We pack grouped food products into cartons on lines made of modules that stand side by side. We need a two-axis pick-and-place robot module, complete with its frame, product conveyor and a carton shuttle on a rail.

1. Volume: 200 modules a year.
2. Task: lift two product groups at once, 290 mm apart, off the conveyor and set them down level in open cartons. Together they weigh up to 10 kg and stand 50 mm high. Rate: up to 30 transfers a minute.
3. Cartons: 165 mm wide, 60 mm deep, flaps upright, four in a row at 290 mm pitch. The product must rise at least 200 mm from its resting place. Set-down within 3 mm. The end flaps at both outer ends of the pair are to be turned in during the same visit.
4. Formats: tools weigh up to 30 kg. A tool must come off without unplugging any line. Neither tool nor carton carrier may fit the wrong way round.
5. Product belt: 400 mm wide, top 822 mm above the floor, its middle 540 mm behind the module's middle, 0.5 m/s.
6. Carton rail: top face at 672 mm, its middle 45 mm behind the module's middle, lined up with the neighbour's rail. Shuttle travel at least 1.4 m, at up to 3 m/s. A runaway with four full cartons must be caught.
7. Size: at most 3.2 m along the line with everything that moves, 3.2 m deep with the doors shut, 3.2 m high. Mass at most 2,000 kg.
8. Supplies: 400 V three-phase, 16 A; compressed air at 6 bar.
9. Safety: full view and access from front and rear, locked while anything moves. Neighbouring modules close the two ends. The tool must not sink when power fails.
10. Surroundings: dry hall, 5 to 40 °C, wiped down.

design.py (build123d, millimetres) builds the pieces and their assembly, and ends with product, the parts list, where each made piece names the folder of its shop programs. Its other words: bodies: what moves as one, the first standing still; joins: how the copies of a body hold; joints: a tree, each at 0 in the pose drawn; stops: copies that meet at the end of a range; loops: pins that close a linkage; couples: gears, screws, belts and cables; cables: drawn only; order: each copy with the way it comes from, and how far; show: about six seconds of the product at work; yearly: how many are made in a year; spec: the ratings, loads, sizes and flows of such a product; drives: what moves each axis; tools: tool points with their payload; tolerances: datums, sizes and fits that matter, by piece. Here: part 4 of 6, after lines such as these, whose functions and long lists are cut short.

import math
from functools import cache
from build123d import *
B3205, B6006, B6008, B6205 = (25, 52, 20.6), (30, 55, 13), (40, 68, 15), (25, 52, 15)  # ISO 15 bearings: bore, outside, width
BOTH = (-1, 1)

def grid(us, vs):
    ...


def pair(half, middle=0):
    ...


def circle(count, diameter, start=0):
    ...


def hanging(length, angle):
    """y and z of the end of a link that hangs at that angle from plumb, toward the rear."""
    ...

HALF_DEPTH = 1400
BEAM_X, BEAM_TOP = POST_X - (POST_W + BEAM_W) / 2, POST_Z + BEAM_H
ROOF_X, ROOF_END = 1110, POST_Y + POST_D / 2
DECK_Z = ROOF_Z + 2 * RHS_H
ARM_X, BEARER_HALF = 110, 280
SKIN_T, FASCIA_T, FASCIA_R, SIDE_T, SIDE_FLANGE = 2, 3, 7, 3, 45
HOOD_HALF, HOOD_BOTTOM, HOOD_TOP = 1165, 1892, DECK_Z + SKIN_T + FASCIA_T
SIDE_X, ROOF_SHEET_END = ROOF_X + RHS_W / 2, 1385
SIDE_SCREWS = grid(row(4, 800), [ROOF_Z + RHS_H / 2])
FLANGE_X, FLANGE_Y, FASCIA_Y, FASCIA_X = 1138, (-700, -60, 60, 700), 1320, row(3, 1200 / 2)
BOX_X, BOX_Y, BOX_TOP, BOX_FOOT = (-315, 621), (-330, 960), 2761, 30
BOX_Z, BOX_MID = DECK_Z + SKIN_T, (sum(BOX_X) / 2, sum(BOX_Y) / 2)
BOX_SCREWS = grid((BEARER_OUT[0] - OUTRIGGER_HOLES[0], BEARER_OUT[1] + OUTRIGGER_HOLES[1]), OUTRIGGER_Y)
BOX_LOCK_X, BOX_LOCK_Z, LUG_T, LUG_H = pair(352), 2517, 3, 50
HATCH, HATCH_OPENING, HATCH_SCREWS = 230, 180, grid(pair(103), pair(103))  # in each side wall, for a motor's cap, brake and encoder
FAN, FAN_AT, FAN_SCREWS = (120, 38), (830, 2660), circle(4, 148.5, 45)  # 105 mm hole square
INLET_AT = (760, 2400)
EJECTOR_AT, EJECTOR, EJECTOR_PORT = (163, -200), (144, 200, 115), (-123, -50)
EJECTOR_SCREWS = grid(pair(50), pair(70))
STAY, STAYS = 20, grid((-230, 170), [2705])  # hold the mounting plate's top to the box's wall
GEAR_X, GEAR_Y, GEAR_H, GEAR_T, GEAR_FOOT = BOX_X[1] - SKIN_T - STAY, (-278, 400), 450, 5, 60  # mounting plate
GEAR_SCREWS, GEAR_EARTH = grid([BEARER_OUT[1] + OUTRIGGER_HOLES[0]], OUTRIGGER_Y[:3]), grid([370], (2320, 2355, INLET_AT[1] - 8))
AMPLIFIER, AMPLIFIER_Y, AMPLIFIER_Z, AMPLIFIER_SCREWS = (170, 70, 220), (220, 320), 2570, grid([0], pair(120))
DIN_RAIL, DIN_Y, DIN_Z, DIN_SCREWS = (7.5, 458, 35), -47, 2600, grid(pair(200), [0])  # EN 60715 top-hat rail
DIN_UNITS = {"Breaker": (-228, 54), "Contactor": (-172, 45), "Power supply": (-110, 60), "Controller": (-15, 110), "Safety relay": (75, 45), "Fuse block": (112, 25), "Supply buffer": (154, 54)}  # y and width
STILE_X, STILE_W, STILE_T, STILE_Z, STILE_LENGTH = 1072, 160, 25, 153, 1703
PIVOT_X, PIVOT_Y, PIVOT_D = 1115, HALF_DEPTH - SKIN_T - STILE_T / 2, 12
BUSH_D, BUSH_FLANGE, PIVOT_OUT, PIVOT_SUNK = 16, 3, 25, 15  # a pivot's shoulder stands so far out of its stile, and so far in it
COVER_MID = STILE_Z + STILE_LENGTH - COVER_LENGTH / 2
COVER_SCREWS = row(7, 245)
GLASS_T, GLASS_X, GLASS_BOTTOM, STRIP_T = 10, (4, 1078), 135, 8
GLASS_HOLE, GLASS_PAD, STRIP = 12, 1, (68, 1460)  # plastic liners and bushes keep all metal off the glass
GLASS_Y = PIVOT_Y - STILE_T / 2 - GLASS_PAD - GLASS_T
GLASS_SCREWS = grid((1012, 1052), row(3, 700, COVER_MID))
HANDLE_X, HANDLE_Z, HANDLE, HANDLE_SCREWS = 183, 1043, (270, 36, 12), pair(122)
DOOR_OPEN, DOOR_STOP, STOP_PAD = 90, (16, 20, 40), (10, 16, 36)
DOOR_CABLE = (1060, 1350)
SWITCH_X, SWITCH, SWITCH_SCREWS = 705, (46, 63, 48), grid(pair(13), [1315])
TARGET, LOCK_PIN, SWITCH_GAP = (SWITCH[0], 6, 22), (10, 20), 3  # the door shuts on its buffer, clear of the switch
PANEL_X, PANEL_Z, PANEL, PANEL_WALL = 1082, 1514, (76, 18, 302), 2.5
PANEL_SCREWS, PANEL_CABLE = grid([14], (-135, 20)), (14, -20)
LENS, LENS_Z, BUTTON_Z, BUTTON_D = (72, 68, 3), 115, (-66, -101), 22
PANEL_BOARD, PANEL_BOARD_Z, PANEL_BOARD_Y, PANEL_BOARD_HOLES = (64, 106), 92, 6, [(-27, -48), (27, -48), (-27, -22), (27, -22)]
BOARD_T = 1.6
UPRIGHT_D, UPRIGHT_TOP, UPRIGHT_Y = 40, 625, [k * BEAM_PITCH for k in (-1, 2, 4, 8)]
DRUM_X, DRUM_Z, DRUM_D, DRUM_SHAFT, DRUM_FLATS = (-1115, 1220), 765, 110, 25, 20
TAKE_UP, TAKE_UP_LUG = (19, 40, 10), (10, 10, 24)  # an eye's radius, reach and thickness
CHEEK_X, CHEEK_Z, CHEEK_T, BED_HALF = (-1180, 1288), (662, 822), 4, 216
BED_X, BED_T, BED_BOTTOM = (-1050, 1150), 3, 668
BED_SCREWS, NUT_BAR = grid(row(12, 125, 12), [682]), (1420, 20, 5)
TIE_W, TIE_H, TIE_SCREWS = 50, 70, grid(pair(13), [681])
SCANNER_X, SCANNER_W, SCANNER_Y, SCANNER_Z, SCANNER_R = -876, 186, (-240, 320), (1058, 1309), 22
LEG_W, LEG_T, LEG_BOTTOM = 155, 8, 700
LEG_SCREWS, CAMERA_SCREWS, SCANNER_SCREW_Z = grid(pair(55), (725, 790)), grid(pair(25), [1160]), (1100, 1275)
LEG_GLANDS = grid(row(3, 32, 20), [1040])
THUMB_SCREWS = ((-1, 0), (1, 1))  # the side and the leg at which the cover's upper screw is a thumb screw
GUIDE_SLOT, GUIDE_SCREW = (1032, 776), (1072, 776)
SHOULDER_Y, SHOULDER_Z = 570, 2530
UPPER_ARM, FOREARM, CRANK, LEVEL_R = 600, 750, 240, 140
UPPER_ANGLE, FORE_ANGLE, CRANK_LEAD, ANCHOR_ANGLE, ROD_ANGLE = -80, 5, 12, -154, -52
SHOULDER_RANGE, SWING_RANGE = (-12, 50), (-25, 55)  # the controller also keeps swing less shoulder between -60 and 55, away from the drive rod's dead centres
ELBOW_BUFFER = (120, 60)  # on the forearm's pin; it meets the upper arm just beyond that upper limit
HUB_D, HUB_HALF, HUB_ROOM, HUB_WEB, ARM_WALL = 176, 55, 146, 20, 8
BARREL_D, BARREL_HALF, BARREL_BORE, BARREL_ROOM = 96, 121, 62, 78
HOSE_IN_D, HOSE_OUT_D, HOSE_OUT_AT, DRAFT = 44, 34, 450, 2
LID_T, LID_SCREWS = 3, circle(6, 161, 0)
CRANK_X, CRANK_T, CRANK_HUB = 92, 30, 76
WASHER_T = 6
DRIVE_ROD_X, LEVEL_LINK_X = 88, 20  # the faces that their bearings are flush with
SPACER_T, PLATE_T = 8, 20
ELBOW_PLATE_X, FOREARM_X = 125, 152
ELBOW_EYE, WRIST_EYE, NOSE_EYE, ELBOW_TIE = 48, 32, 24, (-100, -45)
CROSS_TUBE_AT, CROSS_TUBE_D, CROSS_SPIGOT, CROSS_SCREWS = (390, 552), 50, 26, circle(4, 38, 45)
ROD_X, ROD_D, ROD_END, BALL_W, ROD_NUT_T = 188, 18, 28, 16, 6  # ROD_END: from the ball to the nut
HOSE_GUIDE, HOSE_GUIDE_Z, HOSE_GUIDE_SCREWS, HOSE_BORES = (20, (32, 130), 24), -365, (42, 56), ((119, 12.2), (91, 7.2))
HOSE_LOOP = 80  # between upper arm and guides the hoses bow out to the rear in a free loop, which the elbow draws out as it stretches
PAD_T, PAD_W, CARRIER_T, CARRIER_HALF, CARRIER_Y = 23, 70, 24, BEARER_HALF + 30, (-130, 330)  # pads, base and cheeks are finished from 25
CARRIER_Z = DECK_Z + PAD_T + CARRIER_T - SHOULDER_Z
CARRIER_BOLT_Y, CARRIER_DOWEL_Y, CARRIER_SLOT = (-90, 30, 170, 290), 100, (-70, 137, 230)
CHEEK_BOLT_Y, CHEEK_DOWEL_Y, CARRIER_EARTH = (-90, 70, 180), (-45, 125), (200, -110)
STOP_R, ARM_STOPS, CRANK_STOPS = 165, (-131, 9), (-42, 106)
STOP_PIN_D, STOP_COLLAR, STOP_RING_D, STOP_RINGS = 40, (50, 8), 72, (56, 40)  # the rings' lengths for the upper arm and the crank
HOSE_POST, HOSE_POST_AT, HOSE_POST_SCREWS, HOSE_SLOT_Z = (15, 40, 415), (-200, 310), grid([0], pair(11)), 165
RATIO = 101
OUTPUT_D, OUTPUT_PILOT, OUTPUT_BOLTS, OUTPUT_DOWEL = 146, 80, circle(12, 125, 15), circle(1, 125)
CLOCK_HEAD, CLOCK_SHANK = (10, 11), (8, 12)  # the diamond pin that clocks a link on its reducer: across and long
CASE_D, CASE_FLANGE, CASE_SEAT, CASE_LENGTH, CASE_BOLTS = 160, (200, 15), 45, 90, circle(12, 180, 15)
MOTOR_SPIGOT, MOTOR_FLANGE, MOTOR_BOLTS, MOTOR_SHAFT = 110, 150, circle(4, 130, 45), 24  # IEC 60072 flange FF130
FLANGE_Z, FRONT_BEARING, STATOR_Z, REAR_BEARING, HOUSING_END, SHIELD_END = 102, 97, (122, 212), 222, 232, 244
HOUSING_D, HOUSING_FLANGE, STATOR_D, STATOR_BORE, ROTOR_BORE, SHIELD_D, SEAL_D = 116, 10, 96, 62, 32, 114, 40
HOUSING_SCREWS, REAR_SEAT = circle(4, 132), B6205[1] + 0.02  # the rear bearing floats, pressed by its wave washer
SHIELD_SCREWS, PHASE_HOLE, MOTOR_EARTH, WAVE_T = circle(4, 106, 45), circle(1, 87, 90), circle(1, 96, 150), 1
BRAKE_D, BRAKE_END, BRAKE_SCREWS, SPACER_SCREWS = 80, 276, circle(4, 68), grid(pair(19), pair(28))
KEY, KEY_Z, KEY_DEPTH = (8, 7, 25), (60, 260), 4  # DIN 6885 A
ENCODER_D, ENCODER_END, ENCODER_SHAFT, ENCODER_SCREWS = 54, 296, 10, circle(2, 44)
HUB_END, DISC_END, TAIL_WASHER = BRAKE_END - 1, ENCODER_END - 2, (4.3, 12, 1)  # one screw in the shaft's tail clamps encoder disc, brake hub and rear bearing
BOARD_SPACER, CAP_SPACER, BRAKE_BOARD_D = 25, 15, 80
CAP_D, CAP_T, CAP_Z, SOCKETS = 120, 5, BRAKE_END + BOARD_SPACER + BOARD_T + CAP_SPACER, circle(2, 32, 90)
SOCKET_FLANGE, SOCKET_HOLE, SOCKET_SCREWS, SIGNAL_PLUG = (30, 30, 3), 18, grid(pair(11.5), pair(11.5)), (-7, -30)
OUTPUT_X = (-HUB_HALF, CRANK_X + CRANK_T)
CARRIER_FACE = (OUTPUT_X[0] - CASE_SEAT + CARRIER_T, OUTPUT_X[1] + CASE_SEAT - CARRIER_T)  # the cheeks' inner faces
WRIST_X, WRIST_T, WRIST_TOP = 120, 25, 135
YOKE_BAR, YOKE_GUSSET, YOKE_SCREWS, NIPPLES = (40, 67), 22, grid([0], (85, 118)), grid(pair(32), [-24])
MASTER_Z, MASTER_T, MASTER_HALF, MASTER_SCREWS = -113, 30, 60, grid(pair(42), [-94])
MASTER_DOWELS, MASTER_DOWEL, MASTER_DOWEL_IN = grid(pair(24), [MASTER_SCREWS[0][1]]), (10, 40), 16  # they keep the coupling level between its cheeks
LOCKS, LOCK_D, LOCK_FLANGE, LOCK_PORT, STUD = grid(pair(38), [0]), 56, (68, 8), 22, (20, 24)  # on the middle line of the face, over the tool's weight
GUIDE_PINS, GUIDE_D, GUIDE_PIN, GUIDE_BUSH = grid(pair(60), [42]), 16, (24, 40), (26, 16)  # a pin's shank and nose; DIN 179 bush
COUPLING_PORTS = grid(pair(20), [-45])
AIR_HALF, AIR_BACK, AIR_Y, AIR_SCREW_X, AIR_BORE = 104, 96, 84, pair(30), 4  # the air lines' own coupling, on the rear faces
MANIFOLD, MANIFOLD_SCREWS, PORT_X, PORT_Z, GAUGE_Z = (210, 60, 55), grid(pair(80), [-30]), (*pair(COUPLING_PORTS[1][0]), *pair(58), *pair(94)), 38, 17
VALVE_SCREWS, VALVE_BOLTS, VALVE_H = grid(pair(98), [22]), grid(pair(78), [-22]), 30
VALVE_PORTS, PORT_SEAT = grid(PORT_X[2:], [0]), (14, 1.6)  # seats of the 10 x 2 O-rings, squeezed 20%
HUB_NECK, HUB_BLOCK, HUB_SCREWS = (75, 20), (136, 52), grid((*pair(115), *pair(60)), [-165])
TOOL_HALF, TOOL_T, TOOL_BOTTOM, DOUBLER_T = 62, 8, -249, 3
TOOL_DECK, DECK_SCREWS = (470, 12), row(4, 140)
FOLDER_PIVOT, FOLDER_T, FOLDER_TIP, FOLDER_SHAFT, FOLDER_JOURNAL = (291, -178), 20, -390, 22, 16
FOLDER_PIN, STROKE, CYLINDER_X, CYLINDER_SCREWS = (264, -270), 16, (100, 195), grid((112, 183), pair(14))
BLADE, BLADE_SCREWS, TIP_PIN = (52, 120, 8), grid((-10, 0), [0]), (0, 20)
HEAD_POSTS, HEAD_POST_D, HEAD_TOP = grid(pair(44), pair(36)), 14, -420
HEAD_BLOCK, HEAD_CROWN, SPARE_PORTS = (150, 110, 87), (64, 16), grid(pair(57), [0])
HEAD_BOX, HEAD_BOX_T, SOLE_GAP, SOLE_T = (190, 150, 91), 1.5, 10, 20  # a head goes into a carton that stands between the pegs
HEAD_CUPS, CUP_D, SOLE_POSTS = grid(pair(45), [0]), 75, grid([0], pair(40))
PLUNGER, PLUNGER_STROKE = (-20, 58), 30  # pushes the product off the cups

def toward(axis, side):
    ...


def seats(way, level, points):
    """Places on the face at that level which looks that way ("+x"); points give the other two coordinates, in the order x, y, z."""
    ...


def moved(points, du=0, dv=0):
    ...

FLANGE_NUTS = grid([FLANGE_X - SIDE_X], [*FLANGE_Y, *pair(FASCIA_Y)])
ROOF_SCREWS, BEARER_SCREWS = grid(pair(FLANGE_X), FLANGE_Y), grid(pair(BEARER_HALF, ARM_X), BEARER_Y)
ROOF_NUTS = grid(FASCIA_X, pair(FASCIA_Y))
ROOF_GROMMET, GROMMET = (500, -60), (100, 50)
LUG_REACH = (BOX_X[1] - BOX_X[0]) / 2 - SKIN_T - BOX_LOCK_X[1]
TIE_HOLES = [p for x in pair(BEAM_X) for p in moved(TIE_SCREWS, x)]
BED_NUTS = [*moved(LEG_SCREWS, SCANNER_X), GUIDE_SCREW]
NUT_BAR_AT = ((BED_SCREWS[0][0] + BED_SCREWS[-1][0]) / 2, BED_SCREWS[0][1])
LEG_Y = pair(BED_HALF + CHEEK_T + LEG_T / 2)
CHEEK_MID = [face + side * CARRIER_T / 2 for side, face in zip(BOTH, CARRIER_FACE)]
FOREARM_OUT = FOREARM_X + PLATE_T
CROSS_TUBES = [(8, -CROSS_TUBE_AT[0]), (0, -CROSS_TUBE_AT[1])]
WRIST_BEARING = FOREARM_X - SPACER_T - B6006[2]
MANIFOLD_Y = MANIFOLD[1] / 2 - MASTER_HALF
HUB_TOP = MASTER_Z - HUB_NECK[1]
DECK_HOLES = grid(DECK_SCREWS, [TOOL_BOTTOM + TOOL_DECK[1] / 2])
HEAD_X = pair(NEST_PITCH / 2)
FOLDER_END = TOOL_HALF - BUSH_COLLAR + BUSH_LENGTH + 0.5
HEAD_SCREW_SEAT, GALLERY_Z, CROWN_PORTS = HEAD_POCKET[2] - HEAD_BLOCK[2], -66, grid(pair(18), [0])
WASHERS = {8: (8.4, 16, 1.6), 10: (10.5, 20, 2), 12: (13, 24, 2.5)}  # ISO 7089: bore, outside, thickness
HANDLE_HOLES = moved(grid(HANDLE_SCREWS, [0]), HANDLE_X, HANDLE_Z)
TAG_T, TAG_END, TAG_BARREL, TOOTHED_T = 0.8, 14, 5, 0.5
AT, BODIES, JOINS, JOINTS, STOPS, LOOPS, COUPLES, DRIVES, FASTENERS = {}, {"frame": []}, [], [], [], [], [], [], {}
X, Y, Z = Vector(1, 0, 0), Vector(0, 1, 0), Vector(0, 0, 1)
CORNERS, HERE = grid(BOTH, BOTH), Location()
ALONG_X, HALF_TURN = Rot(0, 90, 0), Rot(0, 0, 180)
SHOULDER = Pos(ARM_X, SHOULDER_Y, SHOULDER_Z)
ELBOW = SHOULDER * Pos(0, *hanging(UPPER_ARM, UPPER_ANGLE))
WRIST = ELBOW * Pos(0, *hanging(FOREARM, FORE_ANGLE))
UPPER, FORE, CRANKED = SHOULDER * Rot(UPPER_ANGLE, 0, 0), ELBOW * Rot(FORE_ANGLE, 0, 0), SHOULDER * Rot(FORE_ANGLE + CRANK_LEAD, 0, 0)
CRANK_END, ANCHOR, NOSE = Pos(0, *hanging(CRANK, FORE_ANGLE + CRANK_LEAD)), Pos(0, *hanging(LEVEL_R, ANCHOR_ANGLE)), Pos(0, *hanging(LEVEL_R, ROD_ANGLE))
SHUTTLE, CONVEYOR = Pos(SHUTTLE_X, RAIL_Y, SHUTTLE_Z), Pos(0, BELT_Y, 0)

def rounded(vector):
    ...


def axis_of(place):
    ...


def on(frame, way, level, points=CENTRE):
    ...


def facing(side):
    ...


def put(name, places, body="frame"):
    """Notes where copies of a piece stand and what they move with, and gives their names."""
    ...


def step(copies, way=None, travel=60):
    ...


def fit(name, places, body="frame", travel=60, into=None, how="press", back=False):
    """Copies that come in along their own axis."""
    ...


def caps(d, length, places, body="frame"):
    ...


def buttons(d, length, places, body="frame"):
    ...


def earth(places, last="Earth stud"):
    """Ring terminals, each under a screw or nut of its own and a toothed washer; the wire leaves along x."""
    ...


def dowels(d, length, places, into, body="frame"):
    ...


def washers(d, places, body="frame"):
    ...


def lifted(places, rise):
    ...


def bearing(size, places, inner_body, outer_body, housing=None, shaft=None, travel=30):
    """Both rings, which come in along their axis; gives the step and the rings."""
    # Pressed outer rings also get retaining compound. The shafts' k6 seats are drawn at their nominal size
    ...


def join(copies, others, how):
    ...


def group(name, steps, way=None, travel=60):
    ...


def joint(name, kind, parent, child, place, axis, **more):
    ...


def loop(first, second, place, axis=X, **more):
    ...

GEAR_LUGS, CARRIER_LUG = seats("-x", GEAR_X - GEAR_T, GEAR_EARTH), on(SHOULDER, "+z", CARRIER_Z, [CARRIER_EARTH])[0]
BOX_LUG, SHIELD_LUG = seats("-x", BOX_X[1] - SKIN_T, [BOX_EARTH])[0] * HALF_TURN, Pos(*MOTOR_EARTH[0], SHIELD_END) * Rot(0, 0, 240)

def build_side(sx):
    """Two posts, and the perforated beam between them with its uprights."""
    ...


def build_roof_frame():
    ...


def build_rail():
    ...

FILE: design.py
def build_conveyor():
    at, outside, take_up = CONVEYOR, BED_HALF + CHEEK_T, BED_HALF - TAKE_UP[2] / 2
    steps = step(put("Conveyor tie", [at * Pos(x, 0, UPRIGHT_TOP) for x in pair(BEAM_X)]), Z) + caps(10, 90, seats("+z", UPRIGHT_TOP + TIE_H, grid(pair(BEAM_X), UPRIGHT_Y[2:])))
    bed = put("Conveyor bed", at)
    parts = step(bed)
    for sy in BOTH:
        inside = (toward("y", -sy), sy * (BED_HALF - BED_T))
        parts += fit("Nut bar", on(at, *inside, [NUT_BAR_AT]), into=bed, how="weld") + fit("Clinch nut", on(at, *inside, BED_NUTS), travel=10, into=bed)
    steps += group("conveyor bed", parts, Z)
    shells = []
    for sy in BOTH:
        face = (toward("y", sy), sy * outside)
        cheek, lug = put("Conveyor cheek", at * Pos(0, sy * (BED_HALF + CHEEK_T / 2), 0)), put("Take-up lug", at * Pos(CHEEK_X[1] - TAKE_UP_LUG[0] / 2, sy * take_up, DRUM_Z))
        join(lug, cheek, "weld")  # TIG
        steps += group(f"conveyor cheek {sy}", step(cheek) + step(lug, Y * -sy), Y * sy, 30)
        steps += buttons(5, 12, on(at, *face, BED_SCREWS)) + buttons(8, 20, on(at, *face, TIE_HOLES)) + buttons(6, 12, on(at, *face, [GUIDE_SCREW]))
        for name, x in zip(("Drum motor", "Idler"), DRUM_X) if sy < 0 else ():
            place, body = on(at, "+y", 0, [(x, DRUM_Z)]), name.lower()
            shaft, shell = put(name + " shaft", place), put(name + " shell", place, body)
            joint(body, "hinge", "frame", body, place[0], Y)
            eyes = [s for side in BOTH for s in step(put("Take-up eye", at * Pos(x, side * take_up, DRUM_Z)), Y * side, 15)] if name == "Idler" else []
            steps += [{"group": body, "steps": step(shaft + shell) + eyes}, {"put": ["@" + body], "path": [[0, CHEEK_T + 2, 0], [0, 0, 130]]}]
            shells += shell
        clamp = on(at, *face, [(DRUM_X[1], DRUM_Z)])
        steps += washers(10, clamp) + buttons(10, 20, lifted(clamp, WASHERS[10][2]))
    belt = put("Belt", at * Pos(sum(DRUM_X) / 2, 0, DRUM_Z))
    steps += [{"put": belt, "in_place": "wound"}]  # laced round the rollers and spliced
    steps += caps(6, 40, on(at, "+x", CHEEK_X[1], grid(pair(take_up), [DRUM_Z])))
    COUPLES.append({"follows": "idler", "drive": "drum motor", "between": shells[::-1], "belt": belt[0]})
    DRIVES.append({"joint": "drum motor", "by": ["Drum motor shaft-1", shells[0]], "rated": 10, "peak": 20, "speed": 520})
    at *= Pos(SCANNER_X, 0, 0)
    for sy, y in zip(BOTH, LEG_Y):
        face = (toward("y", sy), sy * (outside + LEG_T))
        steps += step(put("Scanner leg", at * Pos(0, y, 0)), Y * sy, 30) + buttons(6, 20, on(at, *face, LEG_SCREWS))
        if sy < 0:
            steps += step(put("Line camera", at), Z) + fit("Gland", on(at, *face, LEG_GLANDS), travel=15)
        steps += buttons(6, 20, on(at, *face, CAMERA_SCREWS))
    cover, ends = put("Scanner cover", at), put("Scanner end", [at * Pos(0, y, 0) for y in (SCANNER_Y[0] + SKIN_T / 2, SCANNER_Y[1] - SKIN_T / 2)])
    join(ends, cover, "weld")  # TIG, ground flush
    steps += group("scanner cover", step(cover) + step(ends[:1], -Y) + step(ends[1:], Y), Z, 280)
    for sx, leg in THUMB_SCREWS:
        face, thumb = (toward("x", sx), sx * SCANNER_W / 2), (LEG_Y[leg], SCANNER_SCREW_Z[1])
        steps += caps(4, 10, on(at, *face, [p for p in grid(LEG_Y, SCANNER_SCREW_Z) if p != thumb])) + fit("Thumb screw", on(at, *face, [thumb]), travel=13)
    return steps


def build_motor(name, at):
    """A servo as a unit of its own, whose keyed shaft slides into the reducer; gives the steps, and its stator and rotor."""
    out, rotating = axis_of(at), name + " rotor"
    flange = put("Motor flange", at)
    steps = step(flange) + fit("Shaft seal", on(at, "+z", FRONT_BEARING - 8), travel=40, into=flange)
    shaft, rotor = put("Motor shaft", at, rotating), put("Rotor", at, rotating)
    join(rotor, shaft, "glue")  # retaining compound
    front, _, _ = bearing(B6205, on(at, "-z", FRONT_BEARING + B6205[2]), rotating, "frame", flange, shaft, 80)
    rear, _, _ = bearing(B6205, on(at, "+z", REAR_BEARING), rotating, "frame", None, shaft, 80)
    keys = [at * seat for seat in seats("+x", MOTOR_SHAFT / 2 - KEY_DEPTH, grid([0], KEY_Z))]
    steps += group(rotating, step(shaft) + step(rotor, out, 180) + front + rear, out, 100) + fit("Key", keys[:1], rotating, 10, shaft)  # the key goes in once the shaft is through the seal
    housing, stator = put("Motor housing", at), put("Stator", at)
    join(stator, housing, "glue")  # bonded, as its maker asks
    steps += group(name + " stator", step(housing) + step(stator, out, 130), out, 200) + caps(5, 20, on(at, "+z", FLANGE_Z + HOUSING_FLANGE, HOUSING_SCREWS))
    steps += fit("Wave washer", on(at, "+z", REAR_BEARING + B6205[2]), travel=70)
    steps += step(put("Motor shield", at), out, 80) + caps(4, 20, on(at, "+z", SHIELD_END, SHIELD_SCREWS)) + earth([at * SHIELD_LUG]) + fit("Key", keys[1:], rotating, 10, shaft)
    steps += step(put("Brake", at) + put("Brake hub", at, rotating), out) + caps(4, 40, on(at, "+z", BRAKE_END, BRAKE_SCREWS))
    steps += step(put("Encoder", at) + put("Encoder disc", at, rotating), out, 30) + caps(3, 25, on(at, "+z", ENCODER_END, ENCODER_SCREWS))
    steps += fit("Tail washer", on(at, "+z", DISC_END), rotating, 10) + buttons(4, 10, on(at, "+z", DISC_END + TAIL_WASHER[2]), rotating)
    board = BRAKE_END + BOARD_SPACER
    steps += fit("Board spacer", on(at, "+z", BRAKE_END, SPACER_SCREWS), travel=10) + fit("Brake board", on(at, "+z", board), travel=20) + fit("Cap spacer", on(at, "+z", board + BOARD_T, SPACER_SCREWS), travel=10)
    return steps, stator + rotor


def build_drive(name, side, link, body):
    """A carrier cheek with its reducer and servo; gives the steps and the cheek."""
    k, rotating = (side + 1) // 2, name + " rotor"
    at, turning = (on(frame, toward("x", side), OUTPUT_X[k])[0] for frame in (SHOULDER, link))
    out = axis_of(at)
    cheek, output, gear = put("Carrier cheek", SHOULDER * Pos(CHEEK_MID[k], 0, 0)), put("Reducer output", turning, body), put("Reducer input", at, rotating)
    steps = step(cheek) + step(put("Reducer case", at) + output + gear, out) + caps(8, 35, on(at, "+z", CASE_SEAT + CASE_FLANGE[1], CASE_BOLTS))
    steps += fit("Flange O-ring", on(at, "+z", CASE_LENGTH - 0.5), travel=10)
    motor, windings = build_motor(name, at)
    steps += group(name + " motor", motor, out, 100) + caps(8, 35, on(at, "+z", FLANGE_Z + HOUSING_FLANGE, MOTOR_BOLTS))
    sockets = [seat * facing(-side) for seat in on(at, "+z", CAP_Z + CAP_T, SOCKETS)]
    cap = step(put("Motor cap", at)) + fit("Motor socket", sockets, travel=10) + caps(3, 8, [p for seat in sockets for p in on(seat, "+z", SOCKET_FLANGE[2], SOCKET_SCREWS)])
    steps += group(name + " cap", cap, out, 100) + caps(3, 10, on(at, "+z", CAP_Z + CAP_T, SPACER_SCREWS))
    for seat in on(SHOULDER, toward("x", -side), CARRIER_FACE[k], [hanging(STOP_R, a) for a in (ARM_STOPS, CRANK_STOPS)[k]]):
        pin = fit(("Stop pin", "Crank stop pin")[k], [seat], travel=30, into=cheek)
        steps += pin + fit(("Stop ring", "Crank stop ring")[k], lifted([seat], STOP_COLLAR[1]), into=pin[0]["put"], how="glue")
    # The ranges are each axis's own; the controller's working field keeps the tool off shuttle, conveyor and roof. The amplifiers watch the speed toward each limit, so that the brake can stop the axis there
    joint(name, "hinge", "frame", body, turning, X, range=list((SHOULDER_RANGE, SWING_RANGE)[k]))
    joint(rotating, "hinge", "frame", rotating, at * Pos(0, 0, sum(STATOR_Z) / 2), X)
    COUPLES.append({"follows": rotating, "drive": name, "ratio": RATIO, "between": gear + output, "unit": True})
    DRIVES.append({"joint": name, "by": windings, "rated": 640, "peak": 1600, "speed": 200, "brake": True})  # 8 and 20 N m, 3400 rpm, 80% through the reducer
    return steps, cheek


def clocking_pin(side, frame, link, body):
    """Pressed into its link on the bench, up to its head; the head slides into the reducer's output."""
    face = on(frame, toward("x", side), OUTPUT_X[(side + 1) // 2])[0]
    return fit("Clocking pin", on(face, "+z", 0, OUTPUT_DOWEL), body, CLOCK_SHANK[1] + 3, link)


def pin_end(frame, side, level, body):
    """Washer and screw that draw a cross pin to its plate."""
    return fit("End washer", on(frame, toward("x", side), level), body, 10) + caps(10, 25, on(frame, toward("x", side), level + side * WASHER_T), body)


def build_link(body, start, face, pins):
    """A link with a bearing pressed into each eye; pins: the body and the pin that each inner ring sits on."""
    at = start * Rot(UPPER_ANGLE, 0, 0) * Pos(face, 0, 0)
    link = put("Link", at, body)
    steps = step(link)
    for z, (pin_body, pin) in zip((0, -UPPER_ARM), pins):
        steps += bearing(B3205, on(at, "+x", -B3205[2], [(0, z)]), pin_body, body, link, [pin])[0]
    return steps


def build_wrist():
    at, body = WRIST, "wrist"
    plate, manifold = at * Pos(0, 0, MASTER_Z), at * Pos(0, MANIFOLD_Y, MASTER_Z + MASTER_T)
    coupling = put("Coupling plate", plate, body)
    steps = step(coupling) + fit("Tool lock", on(plate, "+z", MASTER_T, LOCKS), body, 35, coupling) + fit("Guide bush", on(plate, "-z", 0, GUIDE_PINS), body, 20, coupling)
    steps += step(put("Air coupling", plate, body), Y) + caps(5, 45, on(plate, "+y", AIR_BACK, grid(AIR_SCREW_X, [MASTER_T / 2])), body)
    steps += fit("Port O-ring", on(plate, "+z", MASTER_T + 1 - PORT_SEAT[1], COUPLING_PORTS), body, 5)
    steps += step(put("Manifold", manifold, body), Z) + caps(6, 35, on(plate, "-z", 7, MANIFOLD_SCREWS), body)
    steps += fit("Port O-ring", on(manifold, "+z", MANIFOLD[2] + 1 - PORT_SEAT[1], VALVE_PORTS), body, 5) + fit("Valve terminal", on(manifold, "+z", MANIFOLD[2]), body)
    steps += caps(4, 10, on(manifold, "+z", MANIFOLD[2] + 4, VALVE_SCREWS), body) + caps(4, 35, on(manifold, "+z", MANIFOLD[2] + VALVE_H, VALVE_BOLTS), body)
    steps += fit("Vacuum gauge", on(manifold, "-y", -MANIFOLD[1] / 2, [(0, GAUGE_Z)]), body, 15)
    ports = grid(PORT_X, [PORT_Z])
    steps += fit("Blanking plug", on(manifold, "-y", -MANIFOLD[1] / 2, ports), body, 9)
    for tube, points in ((12, ports[:2]), (6, ports[2:]), (4, [(0, GAUGE_Z)])):
        steps += fit(f"Fitting {tube}", on(manifold, "+y", MANIFOLD[1] / 2, points), body, 9)
    bar = at * Pos(0, 0, WRIST_TOP)
    for side, name in zip(BOTH, ("Left wrist cheek", "Wrist cheek")):
        way, cheek, pin = toward("x", side), put(name, at * Pos(side * WRIST_X, 0, 0), body), put("Wrist pin", on(at, toward("x", side), side * WRIST_BEARING), "forearm")
        rod_pin = fit("Rod pin", on(at * NOSE, way, side * (WRIST_X + WRIST_T)), body, 25, cheek)
        steps += group(name.lower(), step(cheek) + rod_pin + bearing(B6006, on(at, way, side * WRIST_BEARING), "forearm", body, cheek, pin)[0] + step(pin, X * -side, 70), X * side)
        if side < 0:
            steps += step(put("Yoke bar", bar, body), X)
        steps += caps(8, 30, on(at, way, side * (WRIST_X + WRIST_T - 9), YOKE_SCREWS + MASTER_SCREWS), body)
        steps += dowels(*MASTER_DOWEL, on(at, way, side * (WRIST_X - MASTER_DOWEL_IN), MASTER_DOWELS), coupling, body)  # plate and cheeks are a marked set, reamed through both
        steps += fit("Wrist spacer", on(at, way, side * (FOREARM_X - SPACER_T)), "forearm")
    return steps + fit("Silencer", on(bar, "-y", -YOKE_BAR[0] / 2, NIPPLES), body, 15) + fit("Fitting 6", on(bar, "+y", YOKE_BAR[0] / 2, NIPPLES), body, 15)


def build_upper_arm():
    """The casting, with the elbow's shaft and bearings."""
    arm, shaft = put("Upper arm", UPPER, "upper arm"), put("Elbow shaft", ELBOW * ALONG_X, "forearm")
    steps = step(arm) + clocking_pin(-1, UPPER, arm, "upper arm") + step(shaft, X, 2 * FOREARM_OUT)
    for side in BOTH:
        way = toward("x", side)
        steps += bearing(B6008, on(ELBOW, way, side * (BARREL_HALF - B6008[2])), "forearm", "upper arm", arm, shaft, 90)[0]
        steps += fit("Elbow spacer", on(ELBOW, way, side * BARREL_HALF), "forearm", 80)
    return steps


def build_elbow_plate(side):
    way, plate = toward("x", side), put("Elbow plate" if side > 0 else "Left elbow plate", ELBOW * Pos(side * ELBOW_PLATE_X, 0, 0), "elbow plates")
    steps = step(plate) + bearing(B6008, on(ELBOW, way, side * (BARREL_HALF + SPACER_T)), "forearm", "elbow plates", plate, ["Elbow shaft-1"])[0]
    steps += fit("Rod pin", on(ELBOW * NOSE, way, side * (ELBOW_PLATE_X + PLATE_T)), "elbow plates", 25, plate)
    steps = group(f"elbow plate {side}", steps, X * side, 80) + fit("Elbow spacer", on(ELBOW, way, side * (FOREARM_X - SPACER_T)), "forearm")
    return steps


def set_screw(side, way, level):
    return fit("Set screw", on(FORE, way, level, [(side * (FOREARM_X + PLATE_T / 2), 0)]), "forearm", 32)


def build_forearm_side(side):
    way, level = toward("x", side), side * FOREARM_OUT
    steps = step(put("Forearm side", FORE * Pos(side * (FOREARM_X + PLATE_T / 2), 0, 0), "forearm"), X * side)
    return steps + fit("Elbow locknut", on(ELBOW, way, level), "forearm", 20) + set_screw(side, "+z", B6008[0] / 2 + 16)


def forearm_fasteners(side):
    way, level = toward("x", side), side * FOREARM_OUT
    steps = buttons(6, 35, on(FORE, way, level, [p for tube in CROSS_TUBES for p in moved(CROSS_SCREWS, *tube)]), "forearm")
    steps += step(put("Hose guide", FORE * Pos(level + side * HOSE_GUIDE[0] / 2, 0, HOSE_GUIDE_Z), "forearm"), X * side)
    steps += caps(5, 30, on(FORE, way, level + side * HOSE_GUIDE[0], grid(HOSE_GUIDE_SCREWS, [HOSE_GUIDE_Z])), "forearm")
    return steps + pin_end(ELBOW * CRANK_END, side, level, "forearm") + fit("Wrist locknut", on(WRIST, way, level), "forearm", 20) + set_screw(side, "-z", -FOREARM - B6006[0] / 2 - 16)


def build_robot():
    """On the bench, stacked along the axes from the left cheek to the right."""
    base = put("Carrier base", SHOULDER * Pos(0, 0, CARRIER_Z - CARRIER_T))
    under = lambda k: on(SHOULDER, "-z", CARRIER_Z - CARRIER_T, grid([CHEEK_MID[k]], CHEEK_BOLT_Y))
    steps, left = build_drive("shoulder", -1, UPPER, "upper arm")
    steps += group("upper arm", build_upper_arm(), X, 200) + caps(10, 35, on(UPPER, "+x", HUB_WEB - HUB_HALF, OUTPUT_BOLTS), "upper arm")
    steps += fit("Hub lid", on(UPPER, "+x", HUB_HALF), "upper arm") + buttons(6, 16, on(UPPER, "+x", HUB_HALF + LID_T, LID_SCREWS), "upper arm")

    # Levelling link and elbow plates
    tie = ELBOW * Pos(0, *ELBOW_TIE)
    steps += build_elbow_plate(-1) + step(put("Elbow tie", tie * ALONG_X, "elbow plates"), X) + caps(12, 45, on(tie, "-x", -ELBOW_PLATE_X - PLATE_T), "elbow plates")
    steps += step(put("Anchor pin", SHOULDER * ANCHOR * ALONG_X), X) + pin_end(SHOULDER * ANCHOR, -1, CARRIER_FACE[0] - CARRIER_T, "frame")
    steps += step(put("Elbow pin", ELBOW * ANCHOR * ALONG_X, "elbow plates"), X) + pin_end(ELBOW * ANCHOR, -1, -ELBOW_PLATE_X - PLATE_T, "elbow plates")
    steps += group("levelling link", build_link("levelling link", SHOULDER * ANCHOR, LEVEL_LINK_X, [("frame", "Anchor pin-1"), ("elbow plates", "Elbow pin-1")]), X, 170)
    steps += fit("Anchor sleeve", on(SHOULDER * ANCHOR, "+x", LEVEL_LINK_X), travel=150) + fit("Elbow sleeve", on(ELBOW * ANCHOR, "+x", LEVEL_LINK_X), "elbow plates", 150)
    steps += build_elbow_plate(1) + pin_end(ELBOW * ANCHOR, 1, ELBOW_PLATE_X + PLATE_T, "elbow plates") + caps(12, 45, on(tie, "+x", ELBOW_PLATE_X + PLATE_T), "elbow plates")

    # Forearm, drive rod and wrist
    pin = put("Forearm pin", ELBOW * CRANK_END * ALONG_X, "forearm")
    buffer = fit("Elbow buffer", on(ELBOW * CRANK_END, "+x", -ELBOW_BUFFER[1] / 2), "forearm", 220, pin, "glue")
    steps += build_forearm_side(-1) + step(put("Cross tube", on(FORE, "+x", 0, CROSS_TUBES), "forearm"), X) + group("forearm pin", step(pin) + buffer, X)
    steps += group("wrist", build_wrist(), X) + forearm_fasteners(-1)
    rod = build_link("drive rod", SHOULDER * CRANK_END, DRIVE_ROD_X, [("crank", "Crank pin-1"), ("forearm", "Forearm pin-1")])
    rod += fit("Crank pin", on(SHOULDER * CRANK_END, "-x", CRANK_X), "crank", 30, back=True) + pin_end(SHOULDER * CRANK_END, -1, DRIVE_ROD_X - B3205[2], "crank")
    steps += group("drive rod", rod, X, 140)
    steps += fit("Forearm sleeve", on(ELBOW * CRANK_END, "+x", DRIVE_ROD_X), "forearm", 120) + build_forearm_side(1) + forearm_fasteners(1)

    # Swing drive with its crank, and the base under both cheeks
    swing, right = build_drive("swing", 1, CRANKED, "crank")
    crank = put("Crank", CRANKED * Pos(CRANK_X, 0, 0), "crank")
    swing += group("crank", step(crank) + clocking_pin(1, CRANKED, crank, "crank"), -X) + caps(10, 35, on(CRANKED, "-x", CRANK_X + 11, OUTPUT_BOLTS), "crank")
    clamp = on(SHOULDER * CRANK_END, "+x", CRANK_X + CRANK_T)
    steps += group("swing drive", swing, X, 100) + pin_end(SHOULDER * ANCHOR, 1, CARRIER_FACE[1] + CARRIER_T, "frame")
    steps += fit("End washer", clamp, "crank", 10) + buttons(10, 20, lifted(clamp, WASHER_T), "crank")
    steps += step(base, Y, 400) + caps(12, 45, under(0) + under(1))
    for x, cheek in zip(CHEEK_MID, (left, right)):  # base and cheeks are a marked set, whose dowel holes were reamed through both
        steps += dowels(12, 40, on(SHOULDER, "-z", CARRIER_Z + 17, grid([x], CHEEK_DOWEL_Y)), cheek)

    post = SHOULDER * Pos(*HOSE_POST_AT, CARRIER_Z)
    steps += step(put("Hose post", post), Z) + caps(6, 35, on(post, "-z", -CARRIER_T, HOSE_POST_SCREWS))

    for side, body in zip(BOTH, ("left rod", "right rod")):
        way, at = toward("x", side), ELBOW * NOSE * Pos(side * ROD_X, 0, 0) * Rot(FORE_ANGLE, 0, 0)
        rod = step(put("Levelling rod", at * Pos(0, 0, -FOREARM / 2), body))
        for kind, end, carrier in (("Fine rod", at, "elbow plates"), ("Rod", at * Pos(0, 0, -FOREARM) * Rot(180, 0, 0), "wrist")):
            eye = step(put(kind + " end", end, body) + put(kind + " ball", end, carrier)) + step(put(kind + " nut", end * Pos(0, 0, -ROD_END - ROD_NUT_T), body), -axis_of(end), 30)
            rod += group(f"{body} end at {carrier}", eye, axis_of(end), 30)
        steps += group(body, rod, X * side)
        for frame, carrier in ((ELBOW, "elbow plates"), (WRIST, "wrist")):
            ball = on(frame * NOSE, way, side * (ROD_X + BALL_W / 2))
            steps += washers(8, ball, carrier) + fit("Rod screw", lifted(ball, WASHERS[8][2]), carrier, 20)
        joint(body + " top", "hinge", "elbow plates", body, at, X)
        loop(body, "wrist", at * Pos(0, 0, -FOREARM))

    joint("elbow", "hinge", "upper arm", "forearm", ELBOW, X)
    joint("crank pin", "hinge", "crank", "drive rod", SHOULDER * CRANK_END * Pos(DRIVE_ROD_X - B3205[2] / 2, 0, 0), X)
    loop("drive rod", "forearm", ELBOW * CRANK_END * Pos(DRIVE_ROD_X - B3205[2] / 2, 0, 0))
    joint("elbow plates", "hinge", "forearm", "elbow plates", ELBOW, X)
    joint("anchor", "hinge", "frame", "levelling link", SHOULDER * ANCHOR, X)
    loop("levelling link", "elbow plates", ELBOW * ANCHOR)
    joint("wrist", "hinge", "forearm", "wrist", WRIST, X)
    return group("robot", steps, Z, 900) + caps(16, 45, on(SHOULDER, "+z", CARRIER_Z, grid(pair(BEARER_HALF), CARRIER_BOLT_Y))) + earth([CARRIER_LUG])


def build_head(side, plunger):
    at, body = WRIST * facing(side) * Pos(HEAD_X[1], 0, HEAD_TOP), "wrist"
    roof, floor = -HEAD_BLOCK[2] - HEAD_BOX_T, -HEAD_BLOCK[2] - HEAD_BOX[2] - SOLE_GAP
    steps = step(put("Head block", at, body)) + fit("Head post", on(at, "+z", 0, HEAD_POSTS), body) + caps(6, 30, on(at, "-z", HEAD_SCREW_SEAT, HEAD_POSTS), body)
    for name, port in zip(("Fitting 4", "Fitting 4" if side > 0 else "Blanking plug"), CROWN_PORTS):  # blow-off; on the right also the vacuum switch
        steps += fit(name, on(at, "+z", HEAD_CROWN[1], [port]), body, 10)
    steps += fit("Blanking plug", on(at, "+z", 0, SPARE_PORTS), body, 10) + fit("Fitting 8", on(at, "+x", HEAD_BLOCK[0] / 2, [(0, GALLERY_Z)]), body, 10)
    steps += fit("Port plug", on(at, "-x", -HEAD_BLOCK[0] / 2, [(0, GALLERY_Z)]), body, 12)
    steps += step(put("Head box", at * Pos(0, 0, -HEAD_BLOCK[2]), body), -Z) + fit("Sole post", on(at, "-z", roof, SOLE_POSTS), body, 110) + caps(6, 50, on(at, "+z", 36 - HEAD_BLOCK[2], SOLE_POSTS), body)
    sole = put("Head sole", at * Pos(0, 0, floor - SOLE_T), body)
    place = at * Pos(*PLUNGER, floor)
    unit = put("Plunger body", place, body) + put("Plunger pin", place, plunger)
    joint(plunger, "slide", body, plunger, place, Z, range=[0, PLUNGER_STROKE], holds_by="load")  # the product pushes it in against its own spring
    STOPS.extend({"joint": plunger, "at": end, "between": unit[::-1]} for end in (0, PLUNGER_STROKE))
    steps += fit("Head cup", on(at, "-z", -HEAD_BLOCK[2], HEAD_CUPS), body, 130) + group(plunger, step(sole) + step(unit, Z), -Z)
    return steps + caps(6, 25, on(at, "-z", floor - SOLE_T + 7, SOLE_POSTS), body)


def build_folder(side, body):
    at = WRIST * facing(side) * Pos(FOLDER_PIVOT[0], 0, FOLDER_PIVOT[1])
    place = on(at, "+y", 0)
    shaft, folder, blade = put("Folder shaft", place, body), put("Folder", at, body), put("Folder blade", at * Pos(0, 0, FOLDER_TIP - BLADE[2] / 2), body)
    join(folder, shaft, "press")
    joint(body, "hinge", "wrist", body, at, Y * -side)
    steps = step(folder) + step(shaft, axis_of(place[0]), 90) + step(blade, -Z) + caps(4, 16, on(at, "-z", FOLDER_TIP - BLADE[2], BLADE_SCREWS), body)
    return steps + dowels(8, 50, on(at, "-z", FOLDER_TIP, grid([TIP_PIN[0]], pair(TIP_PIN[1]))), blade, body)


def build_tool():
    at, body, deck_top = WRIST, "wrist", TOOL_BOTTOM + TOOL_DECK[1]
    steps = step(put("Tool deck", at * Pos(0, 0, TOOL_BOTTOM), body))
    for side, hand in zip(BOTH, ("left", "right")):
        frame, piston = at * facing(side), hand + " piston"
        cylinder, rod = put("Cylinder", frame, body), put("Piston rod", frame, piston)
        steps += step(cylinder + rod, -Z) + caps(5, 20, on(frame, "+z", deck_top, CYLINDER_SCREWS), body)
        steps += group(hand + " head", build_head(side, hand + " plunger"), -Z) + caps(6, 25, on(frame, "+z", deck_top, moved(HEAD_POSTS, HEAD_X[1])), body)
        steps += group(hand + " folder", build_folder(side, hand + " folder"), X * side) + dowels(8, 32, on(frame, "-y", 16, [FOLDER_PIN]), rod, piston)
        pin = frame * Pos(FOLDER_PIN[0], 0, FOLDER_PIN[1])
        joint(piston, "slide", body, piston, pin, X * side, range=[0, STROKE])
        loop(hand + " folder", piston, pin, Y, type="slot", along=[0, 0, 1])
        STOPS.extend({"joint": piston, "at": end, "between": rod + cylinder} for end in (0, STROKE))
        DRIVES.append({"joint": piston, "by": cylinder + rod, "rated": 120, "peak": 140, "speed": 200})  # 6 bar on the rod's side, which folds
    hub = put("Tool hub", at * Pos(0, 0, MASTER_Z), body)
    elbows = fit("Elbow fitting", [seat * facing(side) for side, seat in zip(BOTH, on(at, "-z", HUB_TOP - HUB_BLOCK[1], COUPLING_PORTS))], body, 20)
    for sy in BOTH:
        way, outside = toward("y", sy), TOOL_HALF + TOOL_T
        beam = put("Tool beam", at * Pos(0, sy * (TOOL_HALF + TOOL_T / 2), 0), body)
        bushes = fit("Folder bush", on(at, toward("y", -sy), sy * TOOL_HALF, grid(pair(FOLDER_PIVOT[0]), [FOLDER_PIVOT[1]])), body, 15, beam)
        steps += group(f"tool beam {sy}", step(beam) + bushes, Y * sy) + buttons(5, 16, on(at, way, sy * outside, DECK_HOLES), body) + (group("tool hub", step(hub) + elbows, Z, 90) if sy < 0 else [])
        steps += step(put("Tool doubler", at * Pos(0, sy * (outside + DOUBLER_T / 2), 0), body), Y * sy) + buttons(8, 25, on(at, way, sy * (outside + DOUBLER_T), HUB_SCREWS), body)
        for x, hand in zip(pair(FOLDER_PIVOT[0]), ("left folder", "right folder")):
            end = on(at, way, sy * FOLDER_END, [(x, FOLDER_PIVOT[1])])
            steps += fit("End washer", end, hand, 10) + buttons(10, 20, on(end[0], "+z", WASHER_T), hand)
    for name, place in zip(("Guide pin", "Diamond pin"), GUIDE_PINS):
        steps += fit(name, on(at, "+z", MASTER_Z, [place]), body, 30, hub)
    steps += fit("Pull stud", on(at, "+z", MASTER_Z, LOCKS), body, 25)
    steps += step(put("Tool air coupling", at * Pos(0, 0, MASTER_Z), body), Y) + caps(5, 45, on(at, "+y", AIR_BACK, grid(AIR_SCREW_X, [MASTER_Z - HUB_NECK[1] / 2])), body)
    steps += fit("Port O-ring", on(at, "+z", MASTER_Z + 1 - PORT_SEAT[1], COUPLING_PORTS), body, 5)
    return group("tool", steps, -Z, 60)


def build_hood():
    steps = []
    for side in BOTH:
        at = facing(side) * Pos(SIDE_X, 0, DECK_Z)
        sheet = put("Hood side", at)
        steps += group(f"hood side {side}", step(sheet) + fit("Clinch nut", on(at, "-z", -SIDE_T, FLANGE_NUTS), travel=10, into=sheet), X * side)
        steps += buttons(5, 8, on(at, "+x", SIDE_T, moved(SIDE_SCREWS, 0, -DECK_Z)))
    for side, name in zip(BOTH, ("Front roof", "Rear roof")):
        sheet, own = put(name, Pos(0, 0, DECK_Z)), lambda points: [p for p in points if p[1] * side > 0]
        roof = step(sheet) + fit("Clinch nut", seats("-z", DECK_Z, own(ROOF_NUTS)), travel=10, into=sheet)
        roof += step(put("Roof grommet", Pos(*ROOF_GROMMET, DECK_Z)), Z, 10) if side < 0 else []
        steps += [{"group": name.lower(), "steps": roof}, {"put": ["@" + name.lower()], "path": [[0, 0, 8], [0, side * 1000, 0]]}] + buttons(6, 10, seats("+z", BOX_Z, own(ROOF_SCREWS)))
        steps += buttons(5, 8, seats("+z", BOX_Z, own(BEARER_SCREWS)))
    for side in BOTH:
        at = facing(side) * Pos(0, ROOF_END, HOOD_TOP)
        sheet = put("Fascia", at)
        fascia = step(sheet) + fit("Door grommet", on(at, "+z", HOOD_BOTTOM + FASCIA_T - HOOD_TOP, moved([DOOR_CABLE], 0, -ROOF_END)), travel=15, into=sheet)
        steps += group(f"fascia {side}", fascia, Y * side, 130) + buttons(6, 12, on(at, "+z", 0, grid([*pair(FLANGE_X), *FASCIA_X], [FASCIA_Y - ROOF_END])))
    return steps


def build_electrics():
    at, face = Pos(GEAR_X, 0, BOX_Z), GEAR_X - GEAR_T
    steps = step(put("Mounting plate", at))
    rail = put("DIN rail", Pos(face, DIN_Y, DIN_Z))
    steps += step(rail, -X) + buttons(5, 6, seats("-x", face - 1, moved(DIN_SCREWS, DIN_Y, DIN_Z)))
    for name, (y, _) in DIN_UNITS.items():
        unit = put(name, Pos(face, y, DIN_Z))
        join(unit, rail, "snap")
        steps += step(unit, -X, 20)
    for y in AMPLIFIER_Y:
        steps += step(put("Servo amplifier", Pos(face, y, AMPLIFIER_Z)), -X) + caps(5, 8, seats("-x", face - 3, moved(AMPLIFIER_SCREWS, y, AMPLIFIER_Z)))
    steps += fit("Plate stay", seats("+x", GEAR_X, STAYS), travel=12)
    return group("electrics", steps + earth(GEAR_LUGS), Z, 100) + buttons(6, 16, seats("+z", BOX_Z + GEAR_T, GEAR_SCREWS))

def build_roof_box():
    box, half = put("Roof box", Pos(0, 0, BOX_Z)), (BOX_X[1] - BOX_X[0]) / 2 - SKIN_T
    steps = step(box)
    for sx, sy in CORNERS:
        at = Plane((BOX_MID[0] + sx * half, BOX_Y[(sy + 1) // 2] - sy * SKIN_T, BOX_LOCK_Z), x_dir=(sx, 0, 0), z_dir=(0, 0, sx * sy)).location
        lug = put("Panel lug", at)
        join(lug, box, "weld")  # spot welds
        steps += group(f"panel lug {sx} {sy}", step(lug) + fit("Clinch nut", on(at, "-y", -LUG_T, [(-LUG_REACH, 0)]), travel=10, into=lug), Y * sy)
    steps += fit("Clinch stud", [BOX_LUG * Pos(0, 0, -SKIN_T)], travel=15, into=box, back=True) + earth([BOX_LUG], "Earth nut")
    steps += step(put("Vacuum ejector", Pos(*EJECTOR_AT, BOX_TOP)), Z) + buttons(6, 12, seats("-z", BOX_TOP - SKIN_T, moved(EJECTOR_SCREWS, *EJECTOR_AT)))
    steps += fit("Fan", seats("-x", BOX_X[1] - SKIN_T, [FAN_AT])) + buttons(4, 10, seats("+x", BOX_X[1], moved(FAN_SCREWS, *FAN_AT)))
    steps += fit("Supply socket", seats("+x", BOX_X[1], [INLET_AT]), travel=20) + fit("Socket nut", seats("-x", BOX_X[1] - SKIN_T, [INLET_AT]), travel=20)
    for side, wall in zip(BOTH, BOX_X):
        at = seats(toward("x", side), wall, [(SHOULDER_Y, SHOULDER_Z)])[0]
        steps += fit("Clinch nut", on(at, "-z", -SKIN_T, HATCH_SCREWS), travel=10, into=box) + fit("Hatch", [at]) + buttons(6, 10, on(at, "+z", SKIN_T, HATCH_SCREWS))
    steps = group("roof box", steps, Z, 500) + buttons(6, 16, seats("+z", BOX_Z + SKIN_T, BOX_SCREWS)) + buttons(6, 10, seats("+x", BOX_X[1], STAYS))
    for sy, y in zip(BOTH, BOX_Y):
        at = Pos(BOX_MID[0], y, BOX_LOCK_Z) * facing(sy)
        steps += step(put("Box panel", at), Y * sy) + caps(6, 10, on(at, "+y", 0, grid(BOX_LOCK_X, [0])))
    return steps


def build_button_panel(at, body):
    panel, lens = put("Button panel", at, body), put("Lamp lens", on(at, "+y", PANEL[1] - LENS[2], [(0, LENS_Z)]), body)
    join(lens, panel, "glue")  # adhesive tape on the ledge
    board = at * Plane((0, PANEL_BOARD_Y - BOARD_T, PANEL_BOARD_Z), x_dir=(-1, 0, 0), z_dir=(0, 1, 0)).location
    steps = step(panel) + fit("Insert", on(at, "-y", 0, PANEL_SCREWS), body, 12, panel) + step(lens, axis_of(board), 10)
    steps += fit("Push button", on(at, "+y", PANEL[1], grid([0], BUTTON_Z)), body, 15) + fit("Button nut", on(at, "-y", PANEL[1] - LENS[2] - 1.5, grid([0], BUTTON_Z)), body, 20)
    return steps + fit("Panel board", [board], body, 20, back=True) + fit("Board screw", on(at, "-y", PANEL_BOARD_Y - BOARD_T, moved(PANEL_BOARD_HOLES, 0, PANEL_BOARD_Z)), body, 12)


def build_door(k, sx, sy):
    body = f"{'front' if sy < 0 else 'rear'} {'left' if sx < 0 else 'right'} door"
    wired, inward = sx == sy, toward("y", -sy)
    across = lambda points: [(sx * x, z) for x, z in points]
    stile = put("Panel stile" if wired else "Stile", Pos(sx * STILE_X, sy * PIVOT_Y, STILE_Z) * facing(sx), body)
    cover = Plane((sx * STILE_X, sy * PIVOT_Y, COVER_MID), x_dir=(sx, 0, 0), z_dir=(0, 0, sx * sy)).location
    steps = step(stile) + step(put("Panel cover" if wired else "Stile cover", cover, body), Y * sy)
    steps += buttons(5, 10, on(cover, "-x", -STILE_W / 2 - SKIN_T, grid([0], COVER_SCREWS)), body)
    if wired:
        at = facing(sx) * Pos(PANEL_X, HALF_DEPTH, PANEL_Z)
        steps += group("button panel", build_button_panel(at, body), -Y) if sx < 0 else step(put("Stop button", at, body), Y)
        steps += caps(4, 35, on(at, "-y", -SKIN_T - STILE_T, PANEL_SCREWS), body) + fit("Door grommet", on(at, "-y", -SKIN_T - STILE_T, [PANEL_CABLE]), body, 15, stile)
    glass = put("Door glass", Pos(0, sy * (GLASS_Y + GLASS_T / 2), 0) * facing(sx), body)
    strip = lambda y: Pos(sx * (GLASS_SCREWS[0][0] + GLASS_SCREWS[-1][0]) / 2, sy * y, COVER_MID)
    target = put("Switch target", Pos(sx * SWITCH_X, sy * (GLASS_Y - TARGET[1] / 2), STILE_Z + STILE_LENGTH) * facing(sy), body)
    join(target, glass, "glue")  # UV adhesive
    pane = step(glass) + step(target, Y * -sy) + fit("Glass bush", seats(inward, sy * GLASS_Y, across(GLASS_SCREWS)), body, 15)
    for face in ((inward, sy * GLASS_Y), (toward("y", sy), sy * (GLASS_Y + GLASS_T))):
        pane += fit("Handle bush", seats(*face, across(HANDLE_HOLES)), body, 10)
    liners = [step(put("Glass liner", strip(y), body), Y * -sy) for y in (GLASS_Y + GLASS_T + GLASS_PAD / 2, GLASS_Y - GLASS_PAD / 2)]
    steps += liners[0] + group(body + " pane", pane, Y * -sy) + liners[1] + step(put("Glass strip", strip(GLASS_Y - GLASS_PAD - STRIP_T / 2), body), Y * -sy)
    steps += buttons(8, 40, seats(inward, sy * (GLASS_Y - GLASS_PAD - STRIP_T), across(GLASS_SCREWS)), body)
    steps += step(put("Door handle", Pos(sx * HANDLE_X, sy * (GLASS_Y + GLASS_T + GLASS_PAD), HANDLE_Z) * facing(sy), body), Y * sy)
    steps += buttons(6, 20, seats(inward, sy * (GLASS_Y - GLASS_PAD), across(HANDLE_HOLES)), body)
    pivot = [(sx * PIVOT_X, sy * PIVOT_Y)]
    joint(body, "hinge", "frame", body, Pos(*pivot[0], STILE_Z), Z * (-sx * sy), range=[0, DOOR_OPEN], holds_by="hand")  # shut, the switch latches it, and locks it while anything moves
    STOPS.append({"joint": body, "at": 0, "between": [*glass, f"Door buffer-{k + 1}"]})
    STOPS.append({"joint": body, "at": DOOR_OPEN, "between": [*stile, f"Stop pad-{2 * k + 1}"]})
    return group(body, steps, Y * sy, 100) + fit("Door pivot", seats("-z", STILE_Z - PIVOT_OUT, pivot), body, 60) + fit("Door pivot", seats("+z", STILE_Z + STILE_LENGTH + PIVOT_OUT, pivot), body, 60)


ORDER = build_side(-1) + group("right side", build_side(1), X, 100) + build_roof_frame() + build_rail() + build_conveyor() + build_robot() + build_tool()
ORDER += [s for k, corner in enumerate(CORNERS) for s in build_door(k, *corner)] + build_hood() + build_electrics() + build_roof_box()


# ---- Cables and hoses

CABLES = []
POWER, SIGNAL, CONTROL, EARTH = "#d86a10 rubber", "#5c4a78 rubber", "#8c9094 rubber", "#78a828 rubber"
AIR, VACUUM = "#a8b4c4 rubber", "#3a3c40 rubber"


def cable(d, finish, *stretches):
    """Each stretch is (body, frame, corners): straight runs, bent at three and a half diameters. Between stretches the cable hangs free."""
    through = []
    for body, frame, corners in stretches:
        points = [(frame * Pos(corner)).position for corner in corners]
        ways = [(b - a).normalized() for a, b in zip(points, points[1:])]
        marks = [(points[0], ways[0])]
        for corner, before, after in zip(points[1:], ways, ways[1:]):
            tangent = 3.5 * d * math.tan(math.radians(before.get_angle(after) / 2))
            marks += [(corner - before * tangent, before), (corner + after * tangent, after)]
        marks.append((points[-1], ways[-1]))
        marks = [mark for mark, following in zip(marks, marks[1:]) if (following[0] - mark[0]).length > 0.5] + marks[-1:]
        through += [[body, [round(v, 2) + 0.0 for v in point], rounded(way)] for point, way in marks]
    CABLES.append({"d": d, "finish": finish, "through": through})


def fixed(*corners):
    return "frame", HERE, corners


def terminal(unit, side, x=0, y=0, out=0):
    """A terminal on top of (1) or under (-1) a unit on the top-hat rail, or a point so far out from it."""
    return GEAR_X - 50 + x, DIN_UNITS[unit][0] + y, DIN_Z + side * (50 + out)


def jumper(d, side, x, out, start, end):
    cable(d, CONTROL, fixed(*(terminal(unit, side, x, y, level) for (unit, y), level in ((start, 0), (start, out), (end, out), (end, 0)))))


def from_terminal(unit, side, x, y, out):
    return terminal(unit, side, x, y), terminal(unit, side, x, y, out)


def wire_cabinet():
    front = GEAR_X - GEAR_T - AMPLIFIER[0]
    mains = terminal("Breaker", -1, 35, 0, DIN_Z - 50 - INLET_AT[1])
    cable(10, CONTROL, fixed((BOX_X[1] - 14, *INLET_AT), (mains[0] - 20, *INLET_AT), (mains[0], SHOULDER_Y, INLET_AT[1]), mains, terminal("Breaker", -1, 35)))
    jumper(8, 1, -10, 40, ("Breaker", -10), ("Contactor", 0))
    jumper(6, 1, 25, 50, ("Breaker", 0), ("Power supply", -20))
    jumper(4, 1, 5, 45, ("Power supply", 10), ("Fuse block", 5))
    jumper(4, 1, 20, 32, ("Fuse block", 5), ("Controller", -40))
    jumper(4, 1, -10, 25, ("Fuse block", 5), ("Safety relay", 10))
    jumper(4, 1, -20, 25, ("Fuse block", 5), ("Supply buffer", 0))
    jumper(4, 1, 12, 70, ("Safety relay", -10), ("Contactor", 10))
    jumper(4, 1, -10, 25, ("Safety relay", -10), ("Controller", 35))
    for k, y in enumerate(AMPLIFIER_Y):
        x, start, low = front - 7, -12 + 12 * k, AMPLIFIER_Z - 140 - 12 * k
        ends = from_terminal("Contactor", -1, -12, start, DIN_Z - 50 - low)
        cable(8, CONTROL, fixed(*ends, (x, ends[1][1], low), (x, y, low), (x, y, AMPLIFIER_Z - 95)))
        for d, unit, out, z in ((6, "Controller", 85 + 10 * k, 60), (4, "Safety relay", 50 + 8 * k, 74)):  # drive bus with 24 V, and safe torque off
            ends, x = from_terminal(unit, 1, -18, 10 - 10 * k, out), front - (60 if d > 4 else 35)
            cable(d, CONTROL, fixed(*ends, (x, *ends[1][1:]), (x, y, ends[1][2]), (x, y, AMPLIFIER_Z + z), (front - 10, y, AMPLIFIER_Z + z)))
    start, (x, y, z) = from_terminal("Fuse block", 1, 35, 0, 90)
    cable(4, CONTROL, fixed(start, (x, y, z), (x, FAN_AT[0], z), (x, FAN_AT[0], FAN_AT[1] + FAN[0] / 2)))


def wire_motor(side, y):
    """Power and signals from the amplifier at that y, and the leads under the motor's cap."""
    at, front = on(SHOULDER, toward("x", side), OUTPUT_X[(side + 1) // 2])[0], GEAR_X - GEAR_T - AMPLIFIER[0]
    for (u, v), d, finish, x, z in zip(SOCKETS, (9, 7), (POWER, SIGNAL), (front - 14, front - 10), (AMPLIFIER_Z - 50, AMPLIFIER_Z + 25)):
        plug = (at * Pos(u - side * 32, v, CAP_Z + CAP_T + 14)).position
        if side < 0:  # under the swing drive and round the back of the carrier
            lane, low, back = 364 - 14 * (d < 9), 2385, 925 - 14 * (d < 9)
            way = [(lane, y, z), (lane, y, low), (lane, back, low), (plug.X + 70, back, low), (plug.X + 70, back, plug.Z), (plug.X, back, plug.Z)]
        else:
            lane, cross = 378 - 12 * (d < 9), 420 + 14 * (d < 9)
            way = [(lane, y, z), (lane, cross, z), (plug.X, cross, plug.Z)]
        cable(d, finish, fixed((x, y, z), *way, plug))
    board, (_, phase), (_, power), (_, signal) = BRAKE_END + BOARD_SPACER + BOARD_T, PHASE_HOLE[0], *SOCKETS
    for u, v in circle(3, 2.8):  # the three phases
        cable(2.4, POWER, ("frame", at, [(u, power + v, CAP_Z), (u, power + v, board + 5 + v), (u, phase + 6 + v, board + 5 + v), (u, phase + 6 + v, BRAKE_END), (u, phase + v, SHIELD_END + 8), (u, phase + v, STATOR_Z[1] + 4)]))
    end, turn = ((SHIELD_LUG * Pos(TAG_END + out, 0, TAG_BARREL / 2)).position for out in (0, 8.5))
    cable(2.4, EARTH, ("frame", at, [end, turn, (turn.X, turn.Y, board + 6.5), (-5, power, board + 6.5), (-5, power, CAP_Z)]))
    (x, y), level, slack = SIGNAL_PLUG, board + 4, SHIELD_END + 12  # the signal lead lies in a loop beside the brake, so that the cap lifts off with it plugged in
    cable(3, SIGNAL, ("frame", at, [(0, signal, CAP_Z), (0, signal, level), (13, -26, level), (13, -50, level), (13, -50, slack), (x, -53, slack), (x, -53, board + 2.5), (x, y - 4.5, board + 2.5)]))
    for s, r, z in ((-1, BRAKE_D / 2, BRAKE_END - 12), (1, ENCODER_D / 2, ENCODER_END - 8)):
        cable(2, CONTROL, ("frame", at, [(s * 36, 0, board + 2.5), (s * 49, 0, board + 2.5), (s * 49, 0, z), (s * r, 0, z)]))


def wire_arm():
    """From the roof box into the upper arm's hub, out of its flanks, and down behind the forearm's sides to the wrist."""
    port, top = moved([EJECTOR_PORT], *EJECTOR_AT)[0], MASTER_Z + MASTER_T
    valves = top + MANIFOLD[2] + VALVE_H / 2
    ends = from_terminal("Controller", 1, 25, -30, 70)
    feeds = [(12, VACUUM, [(port[0], port[1] + 6 * s, BOX_TOP - 20)], (PORT_X[(s + 1) // 2], 13, top + PORT_Z), s, 7) for s in BOTH]
    feeds += [(7, AIR, [(port[0] - 16, port[1], BOX_TOP)], (-60, MANIFOLD_Y + 14, valves), -1, -7), (6, SIGNAL, [*ends, (ends[1][0], -290, ends[1][2]), (-30, -290, ends[1][2])], (62, MANIFOLD_Y + 14, valves), 1, -7)]
    for k, (d, finish, start, end, side, layer) in enumerate(feeds):
        z, x, y = 2670 + 14 * k, -150, SHOULDER_Y + HOSE_POST_AT[1]
        first = start + [(*start[-1][:2], z), (x, start[-1][1], z)] if len(start) == 1 else start[:-1] + [(x, *start[-1][1:])]
        z, lane = first[-1][2], 5 + 7 * side
        back, guide = HOSE_BORES[layer < 0][0], side * (FOREARM_OUT + HOSE_GUIDE[0] / 2)
        flank, out = layer - HOSE_OUT_AT, guide + side * 20 * (layer < 0)  # the thin lines' loops lie outside the vacuum hoses'
        hollow = [(lane, layer, HUB_D / 2 + 30), (lane, layer, flank), (out, layer, flank), (out, layer + 20, flank + HOSE_LOOP)]
        down = [(out, back + HOSE_LOOP, HOSE_GUIDE_Z + 85), (guide, back, HOSE_GUIDE_Z + 45), (guide, back, HOSE_GUIDE_Z - 65)]
        cable(d, finish, fixed(*first, (x, y, z), (-30, y, z)), ("upper arm", UPPER, hollow), ("forearm", FORE, down),
              ("wrist", WRIST, [(end[0], back + 40, 70), (end[0], back + 40, end[2]), end]))
    ends = from_terminal("Controller", 1, 35, -45, 55)
    cable(4, CONTROL, fixed(*ends, (ends[1][0], -310, ends[1][2]), (port[0] + 16, -310, ends[1][2]), (port[0] + 16, port[1], ends[1][2]), (port[0] + 16, port[1], BOX_TOP)))
